Hi, our instrument customers (mass spectrometers, electron microscopes, small coaters) keep asking for a compact turbomolecular pump with the controller built in, because they have no rack space for a separate one. We'd make 3,000 a year. It has to pull at least 250 l/s of nitrogen and get a clean chamber to 1e-7 mbar. Many of them back it with a cheap diaphragm pump, so it must cope with 6 mbar behind it. Gases are clean and inert. The microscope people will notice any vibration.

It goes on an ISO-K 100 chamber flange, with a KF25 backing line and two G1/8 ports for a vent valve and purge gas. Some frames hold it from below by four M8 screws on 80 x 120 mm. Keep it under 260 mm tall, within 120 mm of the chamber axis all round, and under 9 kg so one person can lift it into place. They have 48 V supplies good for 300 W with an M12 plug, and cables for 15-way high-density D-sub, 9-way D-sub and USB-B. Full speed within 6 minutes, please. Chamber flanges get baked at 100 °C. In a room at 15 to 30 °C, at base pressure and with good backing, it should run without a fan; an add-on fan is fine for harder work. If the rotor seizes at full speed, the case must hold together. Whatever wears should last three years and be replaceable with the pump still on the chamber.

Aim for a factory cost of 1,600 euros. We're a precision turning and milling shop with a small assembly crew. We can't wind carbon fibre and we can't harden aluminium ourselves, so plan around both.

---

**Six millibar behind, 1e-7 in front**

Bladed rows only pump while molecules meet blades more often than each other. At 6 mbar the free path in nitrogen is about 0.01 mm, so blades alone would just churn the gas. I need two stages on one rotor: blades at the inlet and a molecular drag stage behind them.

The drag stage is a smooth sleeve, 104 mm outside, 2 mm thick and 34 mm long, turning between two grooved walls. Gas goes down the outside and back up the inside. A one-sided stage with the same path would need another 34 mm of height: 235 + 34 = 269 mm, over the limit. Each wall has 12 helical grooves 6 mm wide along the axis, 1.4 mm deep outside and 1.2 mm inside. Gaps at rest are 0.5 mm outside and 0.3 mm inside, because speed and heat swell the sleeve outward.

**Enough blade behind a 102 mm opening**

The inlet, less its bearing support, leaves about 65 cm² open. At 11.8 l/s per cm² that admits some 770 l/s, so the first row must keep about a third.

A rotor that fits the 102 mm bore would need 69,000 rpm for the tip speed I want, right at the 70,000 rpm limit of the ball bearing, and would have only 67 cm² of blade annulus. I widen the case below the flange instead. The rotor is 130 mm across with 118 cm² in its top row, and runs at 54,000 rpm: 5,655 rad/s x 0.065 m = 368 m/s.

Seven rows flatten from 40 to 20 degrees at the tips, and their roots move out from 21.5 to 47 mm radius as the gas is compressed. An even blade in the top row would see 2,810 x 5,655² x (0.065² - 0.0215²)/2 = 169 MPa at its root. Mine thins from about 1.8 to 1 mm, so it sees less, against a yield near 500 MPa for 7075-T6.

The sleeve is the harder case: density times speed squared gives about 234 MPa in a free ring. Carbon fibre would carry that easily, but we can't wind it. So the sleeve is turned in one piece with the rotor, from bar bought as T6. Nothing may warm that bar above 120 °C afterwards, which limits every shrink fit on it.

**Still vanes between one-piece blades**

Closed stator discs can't pass a one-piece rotor. Each of the six discs is therefore two halves that slide in from the sides, with their rims pinched between turned spacer rings. Milled discs would work, but 12 halves a pump is 36,000 a year. I stamp them from 0.5 mm 5052 sheet and bend the vanes up in the die. Blades and vanes stay at least 1.2 mm apart. An elastomer ring presses the stack, so its height needs matching only to 0.15 mm.

**Quiet bearings that can be changed from below**

Two ball bearings would put grease on the chamber side and pass more vibration. Full magnetic suspension is quietest, but its sensors and amplifiers don't fit 1,600 euros. I use one of each. Repelling magnet rings centre the top of the rotor with no contact, and one greased ceramic-ball bearing carries the bottom.

The magnets are unstable along the axis. I use that: an offset of 0.2 mm presses the rotor onto the ball bearing with an estimated 68 N, falling to 45 N warm. Four jack screws and a pull screw set it. The bearing's holder floats in four elastomer rings, which damp it.

In a shock the shaft tip meets a dry safety bearing after 0.15 mm, before the 0.3 mm drag gap closes. With the ball bearing out, the rotor drops 0.5 mm onto its balance ring, well inside the 1.2 mm between blades and vanes. The bearing therefore comes out through a bottom cover while the pump hangs on the chamber.

**A seizure at full speed**

The rotor's inertia is about 1.4e-3 kg m², so it holds 22 kJ. Stopped in 3 ms it gives 1.38e-3 x 5,655 / 0.003 = 2,600 Nm. Eight M5 screws run from the base through the middle band into the housing, and two 6 mm dowels cross both joints. At 75 mm radius the torque makes 35 kN, and the screws must carry it alone, because the dowels fit closer, take the load first and may shear. Four screws would see 35,000 / 57 = 614 MPa, more than stainless ones hold in shear. Eight see 35,000 / 114 = 307 MPa, and in class 12.9 steel they hold about 0.6 x 1,200 = 720 MPa. I want that margin of 2.3 because the 3 ms is a guess: it covers a stop in 1.3 ms. Two of the heads are sunk into the base above the drive box, so the case needs no more width.

**Heat, power and the controller**

At constant current the motor averages half its power during run-up, so 200 W needs 22,000 / 100 = 220 s. Current is limited to 5 A, or 240 W at 48 V.

The controller sits on a flat of the base. Its power board lies in a bay and passes transistor heat through a soft pad into the metal. It plugs onto the pins of a sealed feedthrough, so the drive comes off without breaking vacuum. The control board hangs behind the socket panel. The case's 0.12 m² of side sheds about 25 W at 6 W/m²K and 35 K above the room. The pump takes an estimated 20 W at base pressure. A flat with four M4 threads takes a fan or water block.

**How the pieces are made**

Base, band, housing, outlet, spacers and inner drag stator are 6061-T6, turned and, where needed, milled. Wrought metal is vacuum-tight; a casting would need sealing and leak sorting. A pocket under the base saves 0.4 kg. The rotor is milled on five axes, so the spaces between its blades must admit the cutter. The shaft is 420 stainless, hardened and ground. The drive box sees no vacuum, so it can be die-cast in A380 with draft and even walls. Metal in vacuum stays bare, and a hole in each spacer and in the cover lets out trapped air.

Motor, ball and safety bearings, magnet rings, feedthrough, connectors, O-rings and screws are bought.

**Order of assembly**

1. Shrink the cold shaft, magnets and keeper into the warm rotor; add motor magnet and balance ring; balance in two planes.
2. Bond the motor stator into the base, fit the feedthrough, shrink on the inner drag stator and set the band.
3. Lower the rotor until its balance ring rests on the base. Fit bearing, nut and cover from below.
4. Build up spacers and stator halves.
5. Fit the magnet post in the housing, lower it and bolt it. The shaft tip enters the safety bearing before the magnets meet. Set the offset.
6. Fit outlet, plugs, power board, box and panel; trim the balance and leak-test.

**Check against the brief**

- Height: met, 235 of 260 mm. Reach from the axis: met, 108 mm at the drive box and 106 mm at the outlet's rim, of 120 mm. Mass: met, about 7.9 of 9 kg.
- Flanges, ports, M8 pattern, supply and cable sockets: met. The KF25 rim ends 1 mm above the foot plane, so a frame plate must be cut away for the clamp, and also under the cover for a bearing change. Whether the customers' frames allow that is open and has to be asked of the buyer.
- Supply: met, 240 W peak of 300 W.
- 250 l/s: to be tested; I estimate at most 340.
- 1e-7 mbar and 6 mbar backing: to be tested. Grooves of one depth are simple to cut; tapered ones would move more gas.
- Run-up in 6 minutes: to be tested, about 4 expected.
- No fan at base pressure: to be tested, with little margin. High backing pressure, steady gas load and the 100 °C bake need the fan. That the rotor stays under 120 °C in the bake isn't shown: its temperature, and the sleeve's creep and fatigue at that heat, have to be worked out.
- Seizure: to be tested. The dowels must yield or shear before the screws take the load. I don't rest the case on them: the eight M5 carry the 35 kN without the dowels, with a margin of 2.3, but the 3 ms behind it is a guess. The margin also leaves out preload and uneven sharing between the screws. Both need a sum before release, and so do the flange's clamps, which pass the 2,600 Nm on to the chamber.
- Vibration and three years of bearing life: to be tested, once the bearing's fatigue and grease life at 54,000 rpm and 45 to 68 N are calculated. Replacement on the chamber: met for the ball bearing, through the bottom cover; missed for the safety bearing, which wears only in shocks but sits under the inlet. The housing can stay on the chamber, but the drive must come off, the housing's screws be undone from below and all the rest lowered with the rotor, so a question to the buyer: will that do for this one bearing?
- Cost: not costed; judging it against 1,600 euros takes suppliers' quotes and our shop times. Stamped vanes, one passive magnetic bearing and a one-piece rotor serve it.
- There is no electrical braking; a quick stop needs the vent port.

design.py (build123d, millimetres) builds the pieces and their assembly, and ends with product, the parts list, where each made piece names the folder of its shop programs. Its other words: bodies: what moves as one, the first standing still; joins: how the copies of a body hold; joints: a tree, each at 0 in the pose drawn; after: joints that move first; order: each copy with the way it comes from, and how far; show: about six seconds of the product at work; along: threaded on before the wire is fixed; yearly: how many are made in a year; spec: the ratings, loads, sizes and flows of such a product; harnesses: wires and cables with their ends, holds and runs, cut to length. Part 1 of 2:

FILE: design.py
"""Compound turbomolecular pump, DN 100 ISO-K, with its drive on board."""
from itertools import accumulate
from math import cos, radians, sin, sqrt, tan

from build123d import *


# Case. Profiles are (radius, height, corner radius), from the bottom up.
BODY_R, BASE_H, BAND_H, HOUSING_H = 82, 54, 38, 143
HOUSING_Z = BASE_H + BAND_H
EDGE, EASE, PLAY = 0.4, 0.3, 0.03  # edge breaks of large and small pieces; radial play of a spigot
BORE_R, BASE_SPIGOT_R, SPIGOT_H = 70.5, 68, 7
BOLT_R, BOLT_ANGLES = 75, (45, 135, 225, 315)
SIDE_ANGLES, SIDE_SEAT = (22.5, 157.5, 202.5, 337.5), 45  # four more housing screws, two of them with heads sunk above the drive box
DOWELS, DOWEL_D, DOWEL_L, DOWEL_HOLE = [(-76, 0), (76, 0)], 6, 55, (6.2, 9.5)
SEAL_LEAD, SEAL_LEAD_H = 1.1, 2  # chamfer that leads in the case's O-rings, which their grooves stretch by 1%
TAPS = {3: (0.5, 6.5), 4: (0.7, 9.5), 5: (0.8, 14.5), 8: (1.25, 16)}  # pitch and depth of blind threads
NECK_R, SHOULDER_Z, NECK_Z = 57, 88, 115.5
FLANGE_R, FLANGE_T, INLET_R = 65, 12, 51  # ISO-K 100
CLAW_R, CLAW_DEPTH, RIM_GROOVE_R, RIM_GROOVE_Z = 62.5, 2, 1.5, HOUSING_H - 4.5  # ISO-K 100
ARMS, ARM_W, ARM_Z, ARM_TOP, WINDOW_CORNER = 3, 5, 113.5, 129, 6.5
HUB_R, HUB_TOP, HUB_CONE, HUB_SEAT, HUB_CBORE, JACK_R, JACK_CBORE = 18, 136, 5, 13, 6, 11, 12
JACK_ANGLES = (0, 90, 180, 270)  # the jack screws set the post's height and square it
VENT_ANGLE, VENT_Z, VENT_R, PURGE_ANGLE, PURGE_Z, PURGE_R = 240, 9.5, 81.65, 300, 35, 80.5
G18_D, G18_PITCH, PORT_TAP, PORT_DEPTH, PORT_SEAL_D, PORT_SEAL_H = 9.73, 0.907, 9.5, 11, 13.4, 1.15  # G1/8
PLUG_AF, PLUG_H, PLUG_THREAD, SPOT_D = 16, 8, 8, 20
GROOVE_W = {2: 2.7, 2.5: 3.3}  # by the O-ring's cord

# Base
BASE_R, FOOT_R, BASE_TOP = 82.5, 81, 67
RIB_ZS, RIB_W, RIB_DEPTH = (2.5, 5, 8, 11, 14, 17, 20.5, *range(24, 53, 4)), 1.2, 1
NOTCH_W, NOTCH_TOP, LEDGE_Z, LEDGE_TOP = 13, 40, 6, 8.5
OUTLET_Y, OUTLET_Z, OUTLET_L, OUTLET_BORE_R, OUTLET_SPIGOT_R = 66, 21, 38, 12, 15
OVAL_W, OVAL_FLANK, OVAL_END_R, OVAL_SIDE_R, OVAL_T, OVAL_GAP, OUTLET_SCREWS = 38, 40, 11, 39, 4, 1, [(-24, 0), (24, 0)]
KF_R, KF_RIM, KF_TUBE_R, KF_RECESS_R, KF_RECESS_H, KF_TAPER = 20, 3, 14, 13.1, 2.5, 15  # KF25
WELLS, WELL_Z = [((0, -34.5), 18), ((-32, 16), 15)], 13  # for the gas and for the motor leads
OUTLET_DEPTH, PURGE_DEPTH, FEED_DEPTH = 31, 60.5, 20  # of the cross bores
POCKET_R, POCKET_W, POCKET_H, POCKET_FROM, POCKET_TO = 50, 26, 40, -25, 115  # lightens the base from below
ANCHORS = [(x, y) for x in (-40, 40) for y in (-60, 60)]  # M8, for a frame or feet
COOLER_Y, COOLER_SCREWS = 76, [(x, z) for x in (-18, 18) for z in (10, 30)]  # flat with M4 for a fan or water block
MOTOR_R, MOTOR_Z, MOTOR_MAGNET_Z, MOTOR_MAGNET_H = 24, 39, 41, 24
COVER_R, COVER_Z, COVER_T, COVER_SPIGOT_R, COVER_SPIGOT_H, COVER_BOLT_R = 33, 5, 4.5, 21, 6, 27.5
COVER_JACKS = [(-COVER_BOLT_R, 0), (COVER_BOLT_R, 0)]  # two of its own screws lift the cover here
COVER_VENT, COVER_VENT_Z = 2, 3.5  # so that no air stays between the cover's seal and the thrust ring
HOLDER_R, HOLDER_Z, HOLDER_H, BEARING_Z, RETAINER_R = 16, 12.5, 13.5, 17, 12
HOLDER_FLANGE_R, HOLDER_FLANGE_T, HOLDER_JACKS = 20.5, 3.5, [(-17.7, 0), (17.7, 0)]  # M3, to jack it out and for a pin spanner
RING_ROOM, NOSE_R, NOSE_H = 1.5, 13, 1.2  # the holder floats between two thrust rings; their noses stop it after 0.3
RETAINER_H, RETAINER_SLOT = 4, (3, 1.5)
CATCH_R, CATCH_Z, CATCH_GAP = 7, 31.5, 0.5  # without its bearing the rotor rests here on the balance ring

# Drag stage: down outside the sleeve, up inside it
SLEEVE_R, SLEEVE_T, SLEEVE_H = 52, 2, 34  # in one piece with the rotor; 246 MPa at speed
OUTER_GAP, INNER_GAP = 0.5, 0.3  # speed takes 0.17 of the outer one and heat 0.05, and both widen the inner one
DRAG_STARTS, DRAG_LEAD, DRAG_W, OUTER_DEPTH, INNER_DEPTH = 12, 120, 6, 1.4, 1.2
OUTER_R, OUTER_Z, BAND_TOP = SLEEVE_R + OUTER_GAP, 13, 47
INNER_R, INNER_BORE_R, INNER_H = SLEEVE_R - SLEEVE_T - INNER_GAP, 45, 36

# Stator stack
SHEET, BEND_K, SLIT, SPOKE, RIM_W, DISC_R, VANE_R = 0.5, 0.38, 0.8, 1.6, 3, 67.7, 65
SPACER_R, REBATE_R, REBATE_H, LIP_H, SPACER_VENT, SPACER_VENT_Z = 65.8, 67.8, 1.2, 1.4, 2, 3.5
TALL, MEDIUM, SHORT = 14.5, 11.5, 8  # a stack is matched to its height within 0.15
SPACERS = (TALL, SHORT, SHORT, MEDIUM, MEDIUM, TALL, SHORT)
FINE, MIDDLE, COARSE = (43, 20, 20), (31, 18, 28), (22.5, 16, 35)  # bore radius, vanes a half, vane angle
DISCS = (FINE, FINE, MIDDLE, MIDDLE, MIDDLE, COARSE)
SPACER_ZS = list(accumulate((h + SHEET for h in SPACERS[:-1]), initial=BASE_H + BAND_TOP))
STACK_TOP = SPACER_ZS[-1] + SPACERS[-1]
STEP_Z = STACK_TOP - REBATE_H + 1.5 - HOUSING_Z  # squeezes the 2 mm stack ring by a quarter

# Rotor: clockwise seen from the inlet; 368 m/s at the tips, up to 340 l/s of nitrogen, 140 MPa at the longest blade's root, 230 in the bell
RPM, ROTOR_Z, ROTOR_H, TIP_R, COLLAR_R, DRAG_HUB_H = 54000, 100, 94.5, 65, 21.5, 7.5
ROWS = [(11.3, 3, 47, 32, 20), (19.8, 3, 47, 32, 20), (28.3, 3, 43, 30, 20), (38.3, 5, 35, 24, 26),
        (50.3, 5, 35, 24, 28), (62.3, 8, 31, 20, 34), (79, 10.5, COLLAR_R, 16, 40)]  # z, height, root radius, blades, tip angle
BLADE_TWIST, BLADE_ROOT_T, BLADE_TIP_T, HUB_GAP = 14, 1.8, 1, 1
BALANCE_HOLES, BALANCE_Z, BALANCE_DEPTH = 8, 91.5, 8  # the finished rotor is balanced in two planes: this collar and the balance ring
BALANCE_RING, BALANCE_RING_Z = (5.5, 9.75, MOTOR_MAGNET_Z - CATCH_Z - CATCH_GAP), CATCH_Z + CATCH_GAP
BELL_R, SEAT_R, SEAT_Z, SEAT_TOP, MAGNET_Z = 30, 7, 19, 50.5, 70.5
TROUGH_RS, TROUGH_TOP, TROUGH_CORNER = (11, 24), 33, 5  # leaves a boss round the shaft that speed doesn't widen
# Shaft, magnets and keeper go from liquid nitrogen into the rotor at 120 C at most, with 0.01 of play or more
# The shaft's seat is reamed to H7, and the magnets' recess is fine-bored and gauged to H5
SEAT_SHRINK, MAGNET_SHRINK, KEEPER_SHRINK = 0.04, 0.11, 0.09  # on the diameter, without play at full speed and 120 C
MAGNETS, MAGNET_H, OUTER_MAGNET, INNER_MAGNET, KEEPER_H = 6, 2.5, (12, 15), (8.5, 11.5), 3  # poles alternate, 160 N/mm sideways
MAGNET_OFFSET = 0.2  # of the fixed stack, preloads the ball bearing with 68 N cold and 45 N warm
SHAFT_Z, SHAFT_L, SHAFT_R, SAFETY_GAP, SAFETY_BEARING = 8, 175, 9, 0.15, (2.5, 5.5, 5)  # a 685
SHAFT_KEY, SHAFT_KEY_DEPTH, SHAFT_KEY_HOLE = 4, 4.5, (4.1, 6)  # a hexagon key holds the shaft against its nuts
SHAFT_NUT, ROTOR_NUT = (8, 0.75, 12.4, 11, 9), (10, 1, 18, 14, 11)  # thread, pitch, outside, hexagon, height
MAGNET_NUT = (16, 1, 22, 20, 8.5)
POST_L, POST_THREAD, POST_FLANGE_Z, POST_FLANGE_R, POST_SPIGOT_R, POST_TAP = 53.5, 7, 36.5, 15, 6, 13.5
POST_SEAT_R = INNER_MAGNET[0] - 0.025  # leaves the post room to grow inside its magnets in a bake
POST_Z = ROTOR_Z + MAGNET_Z + MAGNET_OFFSET - POST_THREAD

# Drive. Its frame lies on the base's flat: x to the right, y up, z outward.
FLAT_X, DRIVE_Z = 63, 20.5
BOX_W, BOX_H, BOX_WALL, BOX_CORNER, BOX_BOW_R, BOX_DRAFT = 104, 38, 2.2, 3, 108, 1
BOSS_R, CORE_DRAFT = 2.7, 1.5
PANEL_Z, PANEL_T, PANEL_W, PANEL_H, PANEL_PLAY = 28, 1.5, 97.5, 31.5, 0.5
PANEL_SCREWS = [(-44.5, 12.5), (44.5, 12.5), (-41.5, -12.5), (41.5, -12.5)]
DSUB_X, DSUB_POSTS, DSUB_SHELL = 24, 25, (17, 8.4)  # D-sub shell E
DSUB_WALL, DSUB_NEST = 0.4, 0.7  # IEC 60807: a socket, 16.4 x 7.8 outside, enters a plug, 16.9 x 8.4 inside
POST_XS = [x + side * DSUB_POSTS / 2 for x in (-DSUB_X, DSUB_X) for side in (-1, 1)]
USB_W, USB_H, USB_L, LAMPS, LAMP_D = 12, 11, 16, [(-6.5, -11.5), (0, -11.5), (6.5, -11.5)], 2
DC_Y, DC_Z, DC_D = -1, 8.5, 10
BAY_W, BAY_H, BAY_DEPTH, BAY_CORNER = 72, 33, 7, 4.5
FEED_X, FEED_L, FEED_W, FEED_T, FEED_R, FEED_SEAT = -WELLS[1][0][1], 37, 23, 3, 7, BAY_DEPTH + 3  # flush with the bay's floor
FEED_SCREWS, FEED_PINS = [(-14, 0), (14, 0)], [(3.5, -1.5), (0, -1.5), (-3.5, -1.5), (1.75, 2.5), (-1.75, 2.5)]
PIN_D, PIN_L, PIN_SOCKET_D, PIN_HOLE = 1.3, 6, 2.2, 2.3  # the power board plugs onto the feedthrough's pins
PIN_SOCKETS = [(FEED_X + x, y) for x, y in FEED_PINS]
BOARD_T, PAD_T, PAD_AT, PAD_SIZE, SOCKET_H = 1.6, 3, (5.5, -6), (28, 16), 12.7  # the pad lies under all six transistors
BOARD_SCREWS = [(x, y) for x in (-31, 31) for y in (-11.8, 11.8)]
POWER_Z, CONTROL_Z, CONTROL_W, CONTROL_H = PAD_T - BAY_DEPTH, PANEL_Z - SOCKET_H, 81, 29
MOTOR_PINS = [(-17, 6 + 2.5 * k) for k in range(-2, 3)]  # U, V, W and the thermistor
MOTOR_NETS = ["U", "V", "W", "NTC", "GND"]
LINK_NETS = ["VOLTS", "+12V", "GND", "NTC", *(f"{signal}_{phase}" for signal in ("EMF", "EN", "PWM") for phase in "UVW"), "SENSE"]

DRIVE = Plane((-FLAT_X, 0, DRIVE_Z), (0, -1, 0), (-1, 0, 0)).location
OUTLET = Plane((0, -OUTLET_Y, OUTLET_Z), (1, 0, 0), (0, -1, 0)).location
FEED = DRIVE * Pos(FEED_X, 0, -FEED_SEAT)
DC_SEAT = Pos(BOX_W / 2 - DC_Z * tan(radians(BOX_DRAFT)), DC_Y, DC_Z) * Rot(0, 90 - BOX_DRAFT, 0)
FLIP = Rot(180, 0, 0)
UP, DOWN = (Align.CENTER, Align.CENTER, Align.MIN), (Align.CENTER, Align.CENTER, Align.MAX)
CUT = Mode.SUBTRACT


def radial(angle, r, z):
    """A frame whose z points away from the pump's axis."""
    return Rot(0, 0, angle) * Plane((r, 0, z), (0, 1, 0), (1, 0, 0)).location


def around(r, angles=BOLT_ANGLES):
    return [(r * cos(radians(a)), r * sin(radians(a))) for a in angles]


def outline(points):
    """A face through (x, y) or (x, y, corner radius)."""
    with BuildSketch() as sketch:
        Polygon(*[p[:2] for p in points], align=None)
        for x, y, r in (p for p in points if any(p[2:])):
            fillet(sketch.vertices().sort_by_distance((x, y, 0))[0], r)
    return sketch.face()


def turned(outside, inside, grooves=()):
    """Revolves the section between two profiles, less outside grooves (root radius, middle height, width)."""
    revolve(Plane.XZ * outline(outside + inside[::-1]), Axis.Z)
    for r, z, w in grooves:
        revolve(Plane.XZ * outline([(r, z - w / 2), (r + 4, z - w / 2), (r + 4, z + w / 2), (r, z + w / 2)]), Axis.Z, mode=CUT)


def bore(d, depth):
    Cylinder(d / 2, depth, align=DOWN, mode=CUT)


def tapped(d):
    """A blind thread, drilled three pitches deeper."""
    pitch, depth = TAPS[d]
    bore(d, depth)
    bore(round(d - pitch, 1), depth + 3 * pitch)


def gas_port(d, depth):
    """G1/8 with a seat for the plug's O-ring, and the passage behind it."""
    for size in ((PORT_SEAL_D, PORT_SEAL_H), (G18_D, PORT_TAP), (8.8, PORT_DEPTH), (d, depth)):
        bore(*size)


def drag_grooves(r0, r1, z0, z1, left):
    path = Edge.make_helix(DRAG_LEAD, z1 - z0 + DRAG_W + 2, r0, (0, 0, z0 - 1), lefthand=left)
    section = Plane.XZ * outline([(r0, z0 - 1 - DRAG_W), (r1, z0 - 1 - DRAG_W), (r1, z0 - 1), (r0, z0 - 1)])
    groove = sweep(section, path, is_frenet=True, mode=Mode.PRIVATE)
    with PolarLocations(0, DRAG_STARTS, 90 / DRAG_STARTS):
        add(groove, mode=CUT)


def oval(grow=0):
    """The outlet's foot: a rhombus with rounded corners."""
    flank = radians(OVAL_FLANK)
    r0, r1 = OVAL_END_R + grow, OVAL_SIDE_R + grow
    y = OVAL_W / 2 + grow - r1 + r1 / cos(flank)
    return [(y / tan(flank), 0, r0), (0, y, r1), (-y / tan(flank), 0, r0), (0, -y, r1)]


HOUSING_OUT = [(BODY_R - EDGE, 0), (BODY_R, EDGE), (BODY_R, SHOULDER_Z, 8), (NECK_R, NECK_Z, 4), (NECK_R, HOUSING_H - FLANGE_T),
               (FLANGE_R, HOUSING_H - FLANGE_T), (FLANGE_R, HOUSING_H - EDGE), (FLANGE_R - EDGE, HOUSING_H)]
HOUSING_IN = [(BORE_R + SEAL_LEAD, 0), (BORE_R, SEAL_LEAD_H), (BORE_R, STEP_Z), (SPACER_R, STEP_Z), (SPACER_R, ARM_Z - 16), (INLET_R, ARM_Z)]
CLAW_GROOVE = [(r, HOUSING_H - FLANGE_T + z, z / 4) for r, z in ((NECK_R, 0), (CLAW_R, 0), (CLAW_R, CLAW_DEPTH), (NECK_R, CLAW_DEPTH))]


def inlet_windows():
    with BuildSketch() as sketch:
        Circle(INLET_R)
        Circle(HUB_R, mode=CUT)
        with PolarLocations(INLET_R / 2, ARMS):
            Rectangle(INLET_R + 2, ARM_W, mode=CUT)
        fillet(sketch.vertices(), WINDOW_CORNER)
    return sketch.sketch


def make_housing():
    with BuildPart() as part:
        hub = [(0, ARM_Z), (0, HUB_TOP), (HUB_R - HUB_CONE * tan(radians(30)), HUB_TOP), (HUB_R, HUB_TOP - HUB_CONE), (HUB_R, ARM_TOP)]
        turned(HOUSING_OUT, HOUSING_IN + hub + [(INLET_R, ARM_TOP), (INLET_R, HOUSING_H)])
        revolve(Plane.XZ * outline(CLAW_GROOVE), Axis.Z, mode=CUT)
        with Locations((0, 0, RIM_GROOVE_Z)):
            Torus(FLANGE_R, RIM_GROOVE_R, mode=CUT)
        extrude(Pos(0, 0, ARM_Z) * inlet_windows(), ARM_TOP - ARM_Z, mode=CUT)
        with Locations(Pos(0, 0, ARM_Z) * FLIP):
            bore(2 * POST_SPIGOT_R, HUB_SEAT)
        with Locations((0, 0, HUB_TOP)):
            CounterBoreHole(2.75, 4.75, HUB_CBORE)
            with Locations(*around(JACK_R, JACK_ANGLES)):
                CounterBoreHole(2, 2.25, JACK_CBORE)
        with Locations(FLIP), Locations(*around(BOLT_R, BOLT_ANGLES + SIDE_ANGLES)):
            tapped(5)
        with Locations(FLIP), Locations(*DOWELS):
            bore(*DOWEL_HOLE)
    return part.part


BAND_OUT = [(BODY_R - EDGE, 0), (BODY_R, EDGE), (BODY_R, BAND_H - EDGE), (BODY_R - EDGE, BAND_H), (BORE_R - PLAY, BAND_H),
            (BORE_R - PLAY, BAND_TOP - REBATE_H - SHEET), (REBATE_R, BAND_TOP - REBATE_H - SHEET), (REBATE_R, BAND_TOP)]
BAND_IN = [(BASE_SPIGOT_R + SEAL_LEAD, 0), (BASE_SPIGOT_R, SEAL_LEAD_H), (BASE_SPIGOT_R, OUTER_Z), (OUTER_R, OUTER_Z), (OUTER_R, BAND_TOP)]
BAND_GROOVE = (BORE_R - 1.9, BAND_H + 4, GROOVE_W[2.5])


def make_middle_band():
    with BuildPart() as part:
        turned(BAND_OUT, BAND_IN, [BAND_GROOVE])
        drag_grooves(OUTER_R - 1, OUTER_R + OUTER_DEPTH, OUTER_Z, BAND_TOP, left=False)
        with Locations(*around(BOLT_R, BOLT_ANGLES + SIDE_ANGLES)):
            Hole(2.75)
        with Locations(*DOWELS):
            Hole(DOWEL_D / 2)
        with Locations(radial(VENT_ANGLE, VENT_R, VENT_Z)):
            Box(2 * PLUG_AF, 2 * BAND_H, 2, align=UP, mode=CUT)
            gas_port(3, VENT_R - BASE_SPIGOT_R + 1)
    return part.part


INNER_OUT = [(INNER_R, 0), (INNER_R, INNER_H)]
INNER_IN = [(INNER_BORE_R + 0.5, 0), (INNER_BORE_R, 1), (INNER_BORE_R, INNER_H)]


def make_inner_drag_stator():
    with BuildPart() as part:
        turned(INNER_OUT, INNER_IN)
        drag_grooves(INNER_R - INNER_DEPTH, INNER_R + 1, 0, INNER_H, left=True)
    return part.part


BASE_OUT = [(FOOT_R, 0), (BASE_R, BASE_H - EDGE), (BASE_R - EDGE, BASE_H), (BASE_SPIGOT_R - PLAY, BASE_H),
            (BASE_SPIGOT_R - PLAY, BASE_H + SPIGOT_H), (INNER_BORE_R + 0.04, BASE_H + SPIGOT_H),  # shrink fit
            (INNER_BORE_R + 0.04, BASE_TOP - 1), (INNER_BORE_R - EDGE, BASE_TOP)]
COVER_SEAL_R, JACK_FACE, HOLDER_ROOF = COVER_SPIGOT_R + GROOVE_W[2], HOLDER_Z + HOLDER_FLANGE_T + 0.5, HOLDER_Z + HOLDER_H + RING_ROOM
BASE_LOWER = [(COVER_R + 0.5, 0), (COVER_R + 0.5, COVER_Z), (COVER_SEAL_R, COVER_Z), (COVER_SEAL_R, COVER_Z + RING_ROOM),  # face seal
              (COVER_SPIGOT_R, COVER_Z + RING_ROOM), (COVER_SPIGOT_R, JACK_FACE), (HOLDER_R + 0.7, JACK_FACE), (HOLDER_R, JACK_FACE + 1.2),
              (HOLDER_R, HOLDER_ROOF), (CATCH_R, HOLDER_ROOF)]
BASE_UPPER = [(CATCH_R, CATCH_Z), (MOTOR_R - 3, CATCH_Z), (MOTOR_R - 3, MOTOR_Z), (MOTOR_R, MOTOR_Z), (MOTOR_R, BASE_TOP)]
BASE_GROOVE = (BASE_SPIGOT_R - 1.9, BASE_H + 3.8, GROOVE_W[2.5])
RIB_GROOVES = [(round(FOOT_R + (BASE_R - FOOT_R) * z / BASE_H - RIB_DEPTH, 1), z, RIB_W) for z in RIB_ZS]


def outlet_recess():
    """Follows the top of the outlet's foot and runs out at the floor."""
    (tip, _, r), top = oval(OVAL_GAP)[:2]
    x = tip - r / sin(radians(OVAL_FLANK)) + r
    y = (tip - x) * tan(radians(OVAL_FLANK))
    return [(x, -OUTLET_Z - 12, 0), (x, y, r), top, (-x, y, r), (-x, -OUTLET_Z - 12, 0)]


def base_pocket():
    with BuildSketch() as sketch:
        SlotArc(Edge.make_circle(POCKET_R, start_angle=POCKET_FROM, end_angle=POCKET_TO), POCKET_W)
    return sketch.face()


def make_base():
    with BuildPart() as part:
        turned(BASE_OUT, BASE_LOWER + BASE_UPPER, [BASE_GROOVE, *RIB_GROOVES])
        for z0, z1 in ((0, LEDGE_Z), (LEDGE_TOP, NOTCH_TOP)):  # screw notches, a ledge across each
            notches = [Rot(0, 0, a) * Pos(BOLT_R + NOTCH_W / 2, 0, 0) for a in BOLT_ANGLES + SIDE_ANGLES[::3]]  # the drive's flat frees the other two
            with BuildSketch(Plane.XY.offset(z0)), Locations(*notches):
                SlotCenterToCenter(NOTCH_W, NOTCH_W)
            extrude(amount=z1 - z0, mode=CUT)
        with Locations(FLIP):
            with Locations(*around(BOLT_R)):
                CounterBoreHole(2.75, 4.5, LEDGE_TOP)
            with Locations(*around(BOLT_R, SIDE_ANGLES)):
                CounterBoreHole(2.75, 4.5, SIDE_SEAT)
            with Locations((0, 0, -COVER_Z)), Locations(*around(COVER_BOLT_R)):
                tapped(4)
            with Locations(*ANCHORS):
                tapped(8)
        with Locations((0, 0, BASE_H)), Locations(*DOWELS):
            bore(*DOWEL_HOLE)
        with Locations(radial(90, COOLER_Y, 0)):
            Box(BASE_R, 2 * NOTCH_TOP, BASE_R, align=UP, mode=CUT)
            with Locations(*COOLER_SCREWS):
                tapped(4)
        extrude(base_pocket(), POCKET_H, (0, 0, 1), mode=CUT)
        for (x, y), d in WELLS:
            with Locations((x, y, BASE_TOP)):
                bore(d, BASE_TOP - WELL_Z)
        extrude(OUTLET * outline(outlet_recess()), BASE_R - OUTLET_Y, (0, -1, 0), mode=CUT)
        with Locations(OUTLET):
            bore(2 * OUTLET_SPIGOT_R, SPIGOT_H + 0.5)
            bore(2 * OUTLET_BORE_R, OUTLET_DEPTH)
            Cone(OUTLET_SPIGOT_R, OUTLET_SPIGOT_R + 0.6, 0.6, align=DOWN, mode=CUT)
            with Locations(*OUTLET_SCREWS):
                tapped(4)
        with Locations(radial(PURGE_ANGLE, PURGE_R, PURGE_Z)):
            Cylinder(SPOT_D / 2, 3, align=UP, mode=CUT)
            gas_port(5.5, PURGE_DEPTH)
        with Locations((-FLAT_X, 0, 0)):  # flat and bay for the drive
            Box(BASE_R, 2 * BASE_R, NOTCH_TOP, align=(Align.MAX, Align.CENTER, Align.MIN), mode=CUT)
        with BuildSketch(DRIVE):
            RectangleRounded(BAY_W, BAY_H, BAY_CORNER)
        extrude(amount=-BAY_DEPTH, mode=CUT)
        with Locations(DRIVE), Locations(*PANEL_SCREWS):
            tapped(3)
        with Locations(DRIVE * Pos(0, 0, -BAY_DEPTH)), Locations(*BOARD_SCREWS):
            tapped(3)
        with BuildSketch(FEED):
            SlotOverall(FEED_L + 1, FEED_W + 1)
        extrude(amount=FEED_SEAT, mode=CUT)
        with Locations(FEED):
            bore(2 * FEED_R, FEED_DEPTH)
            with Locations(*FEED_SCREWS):
                tapped(3)
    return part.part


KF_BACK = OUTLET_L - KF_RIM - (KF_R - KF_TUBE_R) * tan(radians(KF_TAPER))
OUTLET_SPIGOT = [(OUTLET_SPIGOT_R - EDGE, -SPIGOT_H), (OUTLET_SPIGOT_R - PLAY, EDGE - SPIGOT_H), (OUTLET_SPIGOT_R - PLAY, 0)]
OUTLET_NECK = [(OVAL_W / 2 - 0.5, OVAL_T), (KF_TUBE_R, OVAL_T + 6, 20), (KF_TUBE_R, KF_BACK), (KF_R, OUTLET_L - KF_RIM), (KF_R, OUTLET_L)]
OUTLET_IN = [(OUTLET_BORE_R, -SPIGOT_H), (OUTLET_BORE_R, OUTLET_L - KF_RECESS_H), (KF_RECESS_R, OUTLET_L - KF_RECESS_H), (KF_RECESS_R, OUTLET_L)]
OUTLET_GROOVE = (OUTLET_SPIGOT_R - 1.5, -3.8, GROOVE_W[2])


def make_outlet():
    with BuildPart() as part:
        with BuildSketch():
            add(outline(oval()))
            Circle(KF_TUBE_R, mode=CUT)
            with Locations(*OUTLET_SCREWS):
                Circle(2.25, mode=CUT)
        extrude(amount=OVAL_T)
        turned(OUTLET_SPIGOT + OUTLET_NECK, OUTLET_IN, [OUTLET_GROOVE])
    return part.part


PLUG_OUT = [(G18_D / 2 - 0.7, -PLUG_THREAD), (G18_D / 2, 0.7 - PLUG_THREAD), (G18_D / 2, 0), (PLUG_AF / 2 - 0.2, 0), (PLUG_AF / 2 - 0.2, 2),
            (9.5, 3), (9.5, PLUG_H - 1), (PLUG_AF / 2 - 0.2, PLUG_H)]
PLUG_RELIEF = (4.2, -0.75, 1.5)


def make_port_plug():
    with BuildPart() as part:
        turned(PLUG_OUT, [(0, -PLUG_THREAD), (0, PLUG_H)], [PLUG_RELIEF])
        with BuildSketch():
            RegularPolygon(PLUG_AF / 2, 6, major_radius=False)
        extrude(amount=PLUG_H, both=True, mode=Mode.INTERSECT)
    return part.part


COVER_OUT = [(COVER_R - EDGE, -COVER_T), (COVER_R, EDGE - COVER_T), (COVER_R, 0), (COVER_SPIGOT_R - 0.1, 0),
             (COVER_SPIGOT_R - 0.1, COVER_SPIGOT_H), (NOSE_R, COVER_SPIGOT_H), (NOSE_R, COVER_SPIGOT_H + NOSE_H)]
COVER_IN = [(0, 1), (10, 1), (10, COVER_SPIGOT_H + NOSE_H)]


def make_bottom_cover():
    with BuildPart() as part:
        turned(COVER_OUT, [(0, -COVER_T)] + COVER_IN)
        with Locations(Pos(0, 0, -COVER_T) * FLIP), Locations(*around(COVER_BOLT_R)):
            CounterSinkHole(2.25, 4.5, counter_sink_angle=90)
        with Locations(*COVER_JACKS):
            Hole(2)
        with Locations(radial(90, COVER_SPIGOT_R, COVER_VENT_Z)):
            bore(COVER_VENT, COVER_SPIGOT_R)
    return part.part


HOLDER_SEAT = BEARING_Z - HOLDER_Z
HOLDER_OUT = [(HOLDER_FLANGE_R, 0), (HOLDER_FLANGE_R, HOLDER_FLANGE_T), (HOLDER_R - 0.15, HOLDER_FLANGE_T), (HOLDER_R - 0.15, HOLDER_H - 0.6),
              (HOLDER_R - 0.75, HOLDER_H), (NOSE_R, HOLDER_H), (NOSE_R, HOLDER_H + NOSE_H)]
HOLDER_IN = [(RETAINER_R, 0), (RETAINER_R, HOLDER_SEAT - 1), (RETAINER_R + 0.2, HOLDER_SEAT - 1), (RETAINER_R + 0.2, HOLDER_SEAT + 0.5),
             (11, HOLDER_SEAT + 0.5), (11, HOLDER_SEAT + 7), (9.5, HOLDER_SEAT + 7), (9.5, HOLDER_H + NOSE_H)]  # M24 x 1, relief, seat of a 608
HOLDER_GROOVES = [(HOLDER_R - 1.6, z, GROOVE_W[2]) for z in (6.3, 10.3)]


def make_bearing_holder():
    with BuildPart() as part:
        turned(HOLDER_OUT, HOLDER_IN, HOLDER_GROOVES)
        with Locations(*HOLDER_JACKS):
            Hole(1.5)
    return part.part


def make_bearing_retainer():
    with BuildPart() as part:
        add(make_ring(9.5, RETAINER_R, RETAINER_H))
        Box(3 * RETAINER_R, *RETAINER_SLOT, align=UP, mode=CUT)
    return part.part


def spacer_profiles(h):
    """The lip underneath fits round the top of the ring below and centres the stator halves."""
    return ([(BORE_R - 0.05, -LIP_H), (BORE_R - 0.05, h - REBATE_H), (REBATE_R, h - REBATE_H), (REBATE_R, h)],
            [(REBATE_R + 0.1, -LIP_H), (REBATE_R + 0.1, 0), (SPACER_R, 0), (SPACER_R, h)])


def make_spacer(h):
    with BuildPart() as part:
        turned(*spacer_profiles(h))
        with Locations(radial(90, BORE_R, SPACER_VENT_Z)):  # vents the gap behind the stack
            bore(SPACER_VENT, BORE_R - SPACER_R + 1)
    return part.part


def bend_allowance(disc):
    return radians(disc[2]) * (1 + BEND_K) * SHEET


def stator_window(disc, ends=0, side=0):
    """The opening between the spoke along x and the next one; drawn in by a slit, it is the vane's flat."""
    r, vanes, _ = disc
    half = radians(90 / vanes)
    near, far = r + RIM_W + ends, VANE_R - ends
    corners = [(u, s * (u * tan(half) - (SPOKE / 2 + gap) / cos(half))) for u, s, gap in ((near, -1, 0), (far, -1, 0), (far, 1, side), (near, 1, side))]
    return [(u * cos(half) - v * sin(half), u * sin(half) + v * cos(half)) for u, v in corners]


def make_stator_half(disc):
    """Each vane is cut free on three sides and bent up from a spoke between the rims."""
    r, vanes, angle = disc
    flat, allowance = stator_window(disc, SLIT, SLIT), bend_allowance(disc)
    hinge = Axis((0, SPOKE / 2, 2 * SHEET), (1, 0, 0))
    with BuildPart() as vane:
        with BuildSketch(Plane.XZ.offset(-SPOKE / 2)), Locations((flat[0][0], 0)):
            Rectangle(flat[1][0] - flat[0][0], SHEET, align=Align.MIN)
        revolve(axis=hinge, revolution_arc=angle)
        extrude(outline(flat[:2] + [(x, y - allowance) for x, y in flat[2:]]).rotate(hinge, angle), SHEET)
    with BuildPart() as part:
        with BuildSketch():
            Circle(DISC_R)
            Circle(r, mode=CUT)
            with PolarLocations(0, 2 * vanes):
                add(outline(stator_window(disc)), mode=CUT)
            split(bisect_by=Plane.XZ, keep=Keep.BOTTOM)
        extrude(amount=SHEET)
        with PolarLocations(0, vanes, 0, 180):
            add(vane.part)
    return part.part


NECK_RS = [ROWS[0][2]] + [disc[0] - HUB_GAP for disc in DISCS]  # the hub under each row
ROTOR_FOOT = [(SLEEVE_R, -SLEEVE_H), (SLEEVE_R, DRAG_HUB_H)]
ROTOR_BELL = [(SLEEVE_R - SLEEVE_T, -SLEEVE_H), (SLEEVE_R - SLEEVE_T, 0, 2.5), (BELL_R, 0), (TROUGH_RS[1], SEAT_Z)]
ROTOR_BOSS = [*((r, TROUGH_TOP, TROUGH_CORNER) for r in TROUGH_RS[::-1]), (TROUGH_RS[0], SEAT_Z), (SEAT_R + 0.5, SEAT_Z), (SEAT_R, SEAT_Z + 0.5)]
RECESS_R = OUTER_MAGNET[1] - MAGNET_SHRINK / 2
ROTOR_RECESS = [(SEAT_R, SEAT_TOP), (OUTER_MAGNET[0], SEAT_TOP), (OUTER_MAGNET[0], MAGNET_Z), (RECESS_R, MAGNET_Z),
                (RECESS_R, ROTOR_H - 1), (RECESS_R + EDGE, ROTOR_H)]


def blade(h, root, angle):
    """Steeper and thicker at the root; the upper edge leads."""
    with BuildPart() as part:
        for x, a, t in ((root - 2, angle + BLADE_TWIST, BLADE_ROOT_T), (TIP_R + 0.5, angle, BLADE_TIP_T)):
            lean, w = h / 2 / tan(radians(a)), t / 2 / sin(radians(a))
            with BuildSketch(Plane.YZ.offset(x)):
                Polygon((lean - w, 0), (lean + w, 0), (w - lean, h), (-w - lean, h), align=None)
        loft(ruled=True)
        Cylinder(TIP_R, 4 * h, rotation=(0, 0, 180), mode=Mode.INTERSECT)
    return part.part


def make_rotor():
    hub, below = [], DRAG_HUB_H
    for (z, h, root, _, _), neck in zip(ROWS, NECK_RS):
        hub += [(neck, below), (neck, z), (root, z), (root, z + h)]
        below = z + h
    with BuildPart() as part:
        turned(ROTOR_FOOT + list(dict.fromkeys(hub)) + [(COLLAR_R, ROTOR_H)], ROTOR_BELL + ROTOR_BOSS + ROTOR_RECESS)
        with PolarLocations(0, BALANCE_HOLES), Locations(radial(0, COLLAR_R, BALANCE_Z)):
            bore(3, BALANCE_DEPTH)
        for z, h, root, count, angle in ROWS:
            row = blade(h, root, angle)
            with Locations((0, 0, z)), PolarLocations(0, count, 180 / count):
                add(row)
    return part.part


def shaft_seats():
    """The ground lengths (radius, from, to): ball bearing (a push fit that the nut clamps), balance ring, motor magnet,
    shrink fit, and the tip, which enters the safety bearing before the two magnet stacks meet."""
    return [(r, z0 - SHAFT_Z, z1 - SHAFT_Z) for r, z0, z1 in (
        (3.998, BEARING_Z + 0.5, BEARING_Z + 7), (BALANCE_RING[0] + 0.012, BEARING_Z + 7, MOTOR_MAGNET_Z + 0.5),
        (5.98, MOTOR_MAGNET_Z + 0.5, MOTOR_MAGNET_Z + MOTOR_MAGNET_H),
        (SEAT_R + SEAT_SHRINK / 2, ROTOR_Z + SEAT_Z, ROTOR_Z + SEAT_TOP - 1.5),
        (SAFETY_BEARING[0] - SAFETY_GAP, ROTOR_Z + SEAT_TOP + ROTOR_NUT[-1], SHAFT_Z + SHAFT_L))]


def shaft_profile(stock=0):
    bearing, ring, magnet, hub, tip = [(r + stock, z0, z1) for r, z0, z1 in shaft_seats()]
    points = [(3.4, 0), (4, 0.6), (4, bearing[1] - 1)]  # M8 x 0.75
    for r, z0, z1 in (bearing, ring, magnet, (SHAFT_R, magnet[2], hub[1])):
        points += [(r, z0), (r, z1)]
    for r, z0, z1, edge in ((*hub, EDGE + stock), (ROTOR_NUT[0] / 2, hub[2], tip[1], 0.7), (*tip, 1.2 + stock)):
        points += [(r, z0), (r, z1 - edge), (r - edge, z1)]
    return points


SHAFT_RELIEFS = [(3.4, BEARING_Z - SHAFT_Z - 0.25, 1.5), (4.3, ROTOR_Z + SEAT_TOP - SHAFT_Z - 0.25, 2.5)]


def make_shaft():
    with BuildPart() as part:
        turned(shaft_profile(), [(0, 0), (0, SHAFT_L)], SHAFT_RELIEFS)
        with Locations(FLIP):
            bore(*SHAFT_KEY_HOLE)
        hexagon(SHAFT_KEY, 0, SHAFT_KEY_DEPTH, CUT)
    return part.part


def make_ring(r0, r1, h):
    with BuildPart() as part:
        with BuildSketch():
            Circle(r1)
            Circle(r0, mode=CUT)
        extrude(amount=h)
    return part.part


def make_eased_ring(r0, r1, h):
    with BuildPart() as part:
        add(make_ring(r0, r1, h))
        chamfer(part.edges().filter_by(GeomType.CIRCLE), EASE)
    return part.part


def make_balance_ring():
    r0, r1, h = BALANCE_RING
    with BuildPart() as part:
        add(make_eased_ring(r0, r1, h))
        with PolarLocations(0, BALANCE_HOLES), Locations(radial(0, r1, h / 2)):
            bore(3, r1 - r0 + 1)
    return part.part


KEEPER = (OUTER_MAGNET[0], RECESS_R + KEEPER_SHRINK / 2, KEEPER_H)


def make_magnet_keeper():
    return make_eased_ring(*KEEPER)


POST_SHOULDER = POST_THREAD + MAGNETS * MAGNET_H
POST_OUT = [(7.3, 0), (8, 0.7), (8, POST_THREAD + 0.5), (POST_SEAT_R, POST_THREAD + 0.5),  # M16 x 1
            (POST_SEAT_R, POST_SHOULDER), (INNER_MAGNET[1], POST_SHOULDER), (INNER_MAGNET[1], POST_FLANGE_Z),
            (POST_FLANGE_R, POST_FLANGE_Z), (POST_FLANGE_R, POST_FLANGE_Z + 4), (POST_SPIGOT_R - 0.005, POST_FLANGE_Z + 4),
            (POST_SPIGOT_R - 0.005, POST_L - EDGE), (POST_SPIGOT_R - EDGE, POST_L)]  # H7/g6
POST_IN = [(SAFETY_BEARING[1] - 0.005, 0), (SAFETY_BEARING[1] - 0.005, SAFETY_BEARING[2]), (4.75, SAFETY_BEARING[2]), (4.75, 22), (2.1, 22),
           (2.1, POST_L - POST_TAP), (2.5, POST_L - POST_TAP), (2.5, POST_L)]
POST_RELIEF = (7.2, POST_THREAD - 0.5, 2)


def make_magnet_post():
    with BuildPart() as part:
        turned(POST_OUT, POST_IN, [POST_RELIEF])
    return part.part


def make_ring_nut(nut):
    d, _, outside, flats, h = nut
    with BuildPart() as part:
        add(make_ring(d / 2, outside / 2, h))
        with PolarLocations(flats / 2 + 2, 6, 30):
            Box(4, flats, h / 2, align=UP, mode=CUT)
    return part.part


NUT_LIP, NUT_RELIEF = (4.75, 1), (MAGNET_NUT[0] / 2 + 0.2, 1.5)  # radius and height


def make_magnet_nut():
    """Clamps the fixed magnets; its lip shuts the safety bearing in and stops a free rotor from rising."""
    with BuildPart() as part:
        add(make_ring_nut(MAGNET_NUT))
        add(make_ring(NUT_LIP[0], NUT_RELIEF[0], NUT_LIP[1]))
        with Locations((0, 0, NUT_LIP[1])):
            Cylinder(*NUT_RELIEF, align=UP, mode=CUT)
    return part.part


def mirrored(right):
    return right + [(-x, y, r) for x, y, r in right[::-1]]


def control_outline(grow=0):
    """Its lower corners are cut back for the panel screws."""
    x, y = CONTROL_W / 2 + grow, CONTROL_H / 2 + grow
    return mirrored([(x - 5, -y, 1.5), (x - 5, 7 - y, 1.5), (x, 7 - y, 1.5), (x, y, 1.5)])


def rounded(w, h, corner):
    return mirrored([(w / 2, -h / 2, corner), (w / 2, h / 2, corner)])


def drafted(points, z0, z1, angle, edge=0):
    """A block that narrows upward by the draft angle, its small end rounded."""
    with BuildPart() as part:
        extrude(Pos(0, 0, z0) * outline(points), z1 - z0)
        draft(part.faces().filter_by(Axis.Z, reverse=True), Plane.XY.offset(z0), angle)
        if edge:
            fillet(part.faces().filter_by(Axis.Z).sort_by(SortBy.AREA)[0].edges(), edge)
    return part.part


def box_room():
    """The room behind the panel's ledge, between the four screw bosses, and the window in the ledge."""
    x, y, r, ledge = BOX_W / 2 - BOX_WALL, BOX_H / 2 - BOX_WALL, BOSS_R, PANEL_Z - BOX_WALL
    (x1, y1), (x0, y0) = PANEL_SCREWS[1::2]
    right = [(x0 - r, -y, 1.5), (x0 - r, y0 + r, 2.5), (x0 + r, y0 + r, 2.5), (x0 + r, -y, 1.5), (x, -y, 1.5),
             (x, y1 - r, 1.5), (x1 - r, y1 - r, 2.5), (x1 - r, y, 1.5)]
    with BuildPart() as part:
        add(drafted(mirrored(right), 0, ledge, CORE_DRAFT, 0.6))
        add(drafted(control_outline(0.5), ledge - 1, PANEL_Z, 2 * CORE_DRAFT))
    return part.part


def box_casting():
    front = BOX_BOW_R - FLAT_X + 1
    with BuildPart() as part:
        add(drafted(rounded(BOX_W, BOX_H, BOX_CORNER), 0, front, BOX_DRAFT))
        with Locations((0, 0, -FLAT_X)):  # the lips bow about the pump's axis
            Cylinder(BOX_BOW_R, 2 * BOX_H, rotation=(90, 0, 0), mode=Mode.INTERSECT)
        add(drafted(rounded(PANEL_W + 2 * PANEL_PLAY, PANEL_H + 2 * PANEL_PLAY, 1), PANEL_Z, front, -CORE_DRAFT, PANEL_PLAY), mode=CUT)
        add(box_room(), mode=CUT)
    return part.part


def make_drive_box():
    with BuildPart() as part:
        add(box_casting())
        with Locations((0, 0, PANEL_Z)), Locations(*PANEL_SCREWS):
            bore(3.4, PANEL_Z)
        with Locations(DC_SEAT * Pos(0, 0, 1)):
            bore(DC_D + 0.2, BOX_WALL + 2)
    return part.part


def dee(grow=0):
    """A D-sub shell, flanks at 10 degrees."""
    x, y, r = DSUB_SHELL[0] / 2 + 0.4 + grow, DSUB_SHELL[1] / 2 + grow, 2.4 + grow
    lean = 2 * y * tan(radians(10))
    return outline([(x - lean, -y, r), (x, y, r), (-x, y, r), (lean - x, -y, r)])


def make_panel():
    with BuildPart() as part:
        with BuildSketch():
            RectangleRounded(PANEL_W, PANEL_H, 1)
            RectangleRounded(USB_W + 0.6, USB_H + 0.6, 0.5, mode=CUT)
            with Locations((-DSUB_X, 0), (DSUB_X, 0)):
                add(dee(0.7), mode=CUT)
            for places, d in ((PANEL_SCREWS, 3.4), ([(x, 0) for x in POST_XS], 3.3), (LAMPS, LAMP_D)):
                with Locations(*places):
                    Circle(d / 2, mode=CUT)
        extrude(amount=PANEL_T)
    return part.part


def make_power_board():
    with BuildPart() as part:
        with BuildSketch():
            RectangleRounded(BAY_W - 1.5, BAY_H - 1.5, BAY_CORNER - 0.5)
            with Locations(*BOARD_SCREWS):
                Circle(1.6, mode=CUT)
            with Locations(*PIN_SOCKETS):
                Circle(PIN_HOLE / 2, mode=CUT)
        extrude(amount=BOARD_T)
    return part.part


def make_control_board():
    with BuildPart() as part:
        with BuildSketch():
            add(outline(control_outline()))
            with Locations(*[(x, 0) for x in POST_XS]):
                Circle(1.6, mode=CUT)
            with GridLocations(USB_W, 0, 2, 1):
                Circle(1.15, mode=CUT)
        extrude(amount=BOARD_T)
    return part.part


# Bought parts
def hexagon(af, z0, z1, mode=Mode.ADD):
    extrude(Pos(0, 0, z0) * outline(around(af / sqrt(3), range(0, 360, 60))), z1 - z0, mode=mode)


def make_cap_screw(d, length, vented=False):
    head, key = {3: (5.5, 2.5), 4: (7, 3), 5: (8.5, 4)}[d]
    with BuildPart() as part:
        Cylinder(head / 2, d, align=UP)
        chamfer(part.edges().sort_by(Axis.Z)[-1], d / 10)
        Cylinder(d / 2, length, align=DOWN)
        hexagon(key, 0.45 * d, d, CUT)
        if vented:
            Hole(0.6)
    return part.part


def make_sunk_screw(d, length):
    with BuildPart() as part:
        Cone(d / 2, 1.12 * d, 0.62 * d, align=DOWN)
        Cylinder(d / 2, length, align=DOWN)
        hexagon(d / 2 + 0.5, -0.44 * d, 0, CUT)
    return part.part


def make_set_screw(d, length):
    with BuildPart() as part:
        Cylinder(d / 2, length, align=DOWN)
        chamfer(part.edges().sort_by(Axis.Z)[0], 0.12 * d)
        hexagon(d / 2, -0.4 * d, 0, CUT)
    return part.part


def make_nut(d, af, h):
    with BuildPart() as part:
        hexagon(af, 0, h)
        Hole(d / 2)
    return part.part


def make_dowel():
    with BuildPart() as part:
        Cylinder(DOWEL_D / 2, DOWEL_L, align=UP)
        chamfer(part.edges().filter_by(GeomType.CIRCLE), DOWEL_D / 10)
    return part.part


def make_o_ring(d, cord):
    with BuildPart() as part:
        Torus((d + cord) / 2, cord / 2)
    return part.part


def make_motor_stator():
    with BuildPart() as part:
        add(make_eased_ring(10.5, MOTOR_R - PLAY, BASE_TOP - MOTOR_Z))
        with Locations((0, 0, BASE_TOP - MOTOR_Z)), Locations(*MOTOR_PINS):
            Cylinder(0.5, 2, align=UP)
    return part.part


def make_feedthrough():
    with BuildPart() as part:
        with BuildSketch():
            SlotOverall(FEED_L, FEED_W)
        extrude(amount=FEED_T)
        add(make_ring(7.5, 7.5 + GROOVE_W[2], 1.5), mode=CUT)
        Cylinder(FEED_R - 0.1, 6, align=DOWN)
        with Locations((0, 0, FEED_T)):
            with Locations(*FEED_SCREWS):
                CounterSinkHole(1.7, 3.36, counter_sink_angle=90)
            with Locations(*FEED_PINS):
                Cylinder(PIN_D / 2, PIN_L, align=UP)
    return part.part


def make_pin_socket():
    """Its spring fingers close a little under the pin."""
    with BuildPart() as part:
        Cylinder(PIN_SOCKET_D / 2, 4, align=DOWN)
        Cylinder(PIN_SOCKET_D / 2 + 0.3, 0.5, align=UP)
        Hole(PIN_D / 2 - 0.02)
    return part.part


def make_thermal_pad():
    with BuildPart() as part:
        Box(*PAD_SIZE, PAD_T + 0.5, align=UP)
    return part.part


def make_dsub_shell(female):
    """z = 0 lies on the back of the panel."""
    with BuildPart() as part:
        with BuildSketch():
            RectangleRounded(30.8, 12.5, 1)
        extrude(amount=-1)
        extrude(dee(DSUB_WALL - DSUB_NEST * female), 6)
        extrude(dee(-DSUB_NEST * female), 6, both=True, mode=CUT)
        with GridLocations(DSUB_POSTS, 0, 2, 1):
            Cylinder(2.6, SOCKET_H, align=DOWN)
            bore(3, 6)
    return part.part


def make_dsub_insert(rows, pitch, gap, female):
    contacts = [((k - (n - 1) / 2 + shift) * pitch, ((len(rows) - 1) / 2 - row) * gap) for row, (n, shift) in enumerate(rows) for k in range(n)]
    with BuildPart() as part:
        extrude(Pos(0, 0, -SOCKET_H) * dee(-DSUB_NEST * female), SOCKET_H + (6.2 if female else 0.5))
        with Locations((0, 0, 6.2 if female else 5.5)), Locations(*contacts):
            Cylinder(0.5, 5, align=DOWN, mode=CUT if female else Mode.ADD)
    return part.part


def make_jack_post():
    with BuildPart() as part:
        hexagon(4.75, 0, 5)
        Cylinder(1.5, 6, align=DOWN)
        with Locations((0, 0, 5)):
            bore(2.8, 4)
    return part.part


def make_usb_socket():
    with BuildPart() as part:
        Box(USB_W, USB_H, USB_L, align=UP)
        with BuildSketch(Plane.XY.offset(USB_L)):  # USB-B mouth
            Polygon((-4.2, -3.9), (4.2, -3.9), (4.2, 2.4), (2.8, 3.9), (-2.8, 3.9), (-4.2, 2.4), align=None)
            Rectangle(5.6, 3.2, mode=CUT)
        extrude(amount=-9, mode=CUT)
    return part.part


def make_dc_socket():
    with BuildPart() as part:
        Cylinder(DC_D / 2, 9, align=DOWN)
        hexagon(14, 0, 3)
        Cylinder(6, 8.5, align=UP)  # M12 x 1 coupling
        with Locations((0, 0, 8.5)):
            bore(9, 7)
        with Locations((0, 0, 1.5)), PolarLocations(2.5, 4, 45):
            Cylinder(0.6, 5, align=UP)
    return part.part


def make_light_pipe():
    with BuildPart() as part:
        Cylinder(LAMP_D / 2 + 0.02, PANEL_T + SOCKET_H - 1.5, align=DOWN)
        Cylinder(LAMP_D / 2 + 0.3, 0.4, align=UP)
    return part.part


def halves(kind):
    """The places of one kind of stator half, from the bottom up."""
    return [Pos(0, 0, z - SHEET) * Rot(0, 0, a) for z, disc in zip(SPACER_ZS[1:], DISCS) if disc == kind for a in (0, 180)]


def spacers(height):
    return [Pos(0, 0, z) for z, h in zip(SPACER_ZS, SPACERS) if h == height]

PORTS = [radial(VENT_ANGLE, VENT_R, BASE_H + VENT_Z) * Rot(0, 0, 30), radial(PURGE_ANGLE, PURGE_R, PURGE_Z)]
BALANCE_PLANES = [(COLLAR_R, ROTOR_Z + BALANCE_Z), (BALANCE_RING[1], BALANCE_RING_Z + BALANCE_RING[2] / 2)]

if __name__ == "__main__":
    assembly = Compound(children=[
        Location() * make_base(),  # Base-1
        Pos(0, 0, BASE_H) * make_middle_band(),  # Middle band-1
        Pos(0, 0, HOUSING_Z) * make_housing(),  # Housing-1
        Pos(0, 0, BASE_GROOVE[1]) * make_o_ring(2 * BASE_GROOVE[0], 2.5),  # Base seal-1
        Pos(0, 0, BASE_H + BAND_GROOVE[1]) * make_o_ring(2 * BAND_GROOVE[0], 2.5),  # Housing seal-1
        *[Pos(x, y, NOTCH_TOP) * FLIP for x, y in around(BOLT_R)] * make_cap_screw(5, 65),  # Housing screw
        *[Pos(x, y, SIDE_SEAT) * FLIP for x, y in around(BOLT_R, SIDE_ANGLES)] * make_cap_screw(5, 60),  # Short housing screw
        *[Pos(x, y, BASE_H + (BAND_H - DOWEL_L) / 2) for x, y in DOWELS] * make_dowel(),  # Dowel
        OUTLET * make_outlet(),  # Outlet-1
        OUTLET * Pos(0, 0, OUTLET_GROOVE[1]) * make_o_ring(27, 2),  # Outlet seal-1
        *[OUTLET * Pos(x, y, OVAL_T) for x, y in OUTLET_SCREWS] * make_cap_screw(4, 12),  # Outlet screw
        *PORTS * make_port_plug(),  # Port plug
        *[port * Pos(0, 0, -PORT_SEAL_H / 2) for port in PORTS] * make_o_ring(10, 1.5),  # Plug seal
        Pos(0, 0, BASE_H + SPIGOT_H) * make_inner_drag_stator(),  # Inner drag stator-1
        *spacers(TALL) * make_spacer(TALL),  # Tall spacer
        *spacers(MEDIUM) * make_spacer(MEDIUM),  # Medium spacer
        *spacers(SHORT) * make_spacer(SHORT),  # Short spacer
        *halves(FINE) * make_stator_half(FINE),  # Fine stator half
        *halves(MIDDLE) * make_stator_half(MIDDLE),  # Middle stator half
        *halves(COARSE) * make_stator_half(COARSE),  # Coarse stator half
        Pos(0, 0, HOUSING_Z + STEP_Z - 0.75) * make_o_ring(136, 2),  # Stack ring-1
        Pos(0, 0, ROTOR_Z) * make_rotor(),  # Rotor-1
        Pos(0, 0, SHAFT_Z) * make_shaft(),  # Shaft-1
        Pos(0, 0, ROTOR_Z + SEAT_TOP + ROTOR_NUT[-1]) * FLIP * make_ring_nut(ROTOR_NUT),  # Rotor nut-1
        Pos(0, 0, BALANCE_RING_Z) * make_balance_ring(),  # Balance ring-1
        *[radial(a, r - 0.8, z) for r, z in BALANCE_PLANES for a in (0, 180)] * make_set_screw(3, 3),  # Balance screw
        *[Pos(0, 0, ROTOR_Z + MAGNET_Z + k * MAGNET_H) for k in range(MAGNETS)] * make_eased_ring(*OUTER_MAGNET, MAGNET_H),  # Rotor magnet
        Pos(0, 0, ROTOR_Z + MAGNET_Z + MAGNETS * MAGNET_H) * make_magnet_keeper(),  # Magnet keeper-1
        Pos(0, 0, POST_Z) * make_magnet_post(),  # Magnet post-1
        *[Pos(0, 0, POST_Z + POST_THREAD + k * MAGNET_H) for k in range(MAGNETS)] * make_eased_ring(*INNER_MAGNET, MAGNET_H),  # Fixed magnet
        Pos(0, 0, POST_Z + POST_THREAD - MAGNET_NUT[-1]) * make_magnet_nut(),  # Magnet nut-1
        Pos(0, 0, POST_Z) * make_eased_ring(*SAFETY_BEARING),  # Safety bearing-1
        Pos(0, 0, HOUSING_Z + HUB_TOP - HUB_CBORE) * make_cap_screw(5, 16, vented=True),  # Post screw-1
        *[Pos(x, y, POST_Z + POST_FLANGE_Z + 4 + 10) for x, y in around(JACK_R, JACK_ANGLES)] * make_set_screw(4, 10),  # Jack screw
        Pos(0, 0, MOTOR_Z) * make_motor_stator(),  # Motor stator-1
        Pos(0, 0, MOTOR_MAGNET_Z) * make_eased_ring(6, 9.75, MOTOR_MAGNET_H),  # Motor rotor-1
        Pos(0, 0, BEARING_Z) * make_eased_ring(4, 6.25, 7),  # Bearing inner ring-1
        Pos(0, 0, BEARING_Z) * make_eased_ring(6.3, 11, 7),  # Bearing outer ring-1
        Pos(0, 0, BEARING_Z - SHAFT_NUT[-1]) * make_ring_nut(SHAFT_NUT),  # Shaft nut-1
        Pos(0, 0, HOLDER_Z) * make_bearing_holder(),  # Bearing holder-1
        Pos(0, 0, BEARING_Z - RETAINER_H) * make_bearing_retainer(),  # Bearing retainer-1
        *[Pos(0, 0, HOLDER_Z + z) for _, z, _ in HOLDER_GROOVES] * make_o_ring(28.5, 2),  # Damper ring
        *[Pos(0, 0, z - RING_ROOM / 2) for z in (HOLDER_Z, HOLDER_ROOF)] * make_o_ring(26, 2),  # Thrust ring
        Pos(0, 0, COVER_Z) * make_bottom_cover(),  # Bottom cover-1
        Pos(0, 0, COVER_Z + RING_ROOM / 2) * make_o_ring(42, 2),  # Cover seal-1
        *[Pos(x, y, COVER_Z - COVER_T) * FLIP for x, y in around(COVER_BOLT_R)] * make_sunk_screw(4, 12),  # Cover screw
        FEED * make_feedthrough(),  # Feedthrough-1
        FEED * Pos(0, 0, 0.75) * make_o_ring(15, 2),  # Feedthrough seal-1
        *[FEED * Pos(x, y, FEED_T) for x, y in FEED_SCREWS] * make_sunk_screw(3, 8),  # Feedthrough screw
        DRIVE * Pos(*PAD_AT, -BAY_DEPTH) * make_thermal_pad(),  # Thermal pad-1
        *[DRIVE * Pos(x, y, -BAY_DEPTH) for x, y in BOARD_SCREWS] * make_ring(1.6, 3, PAD_T),  # Board spacer
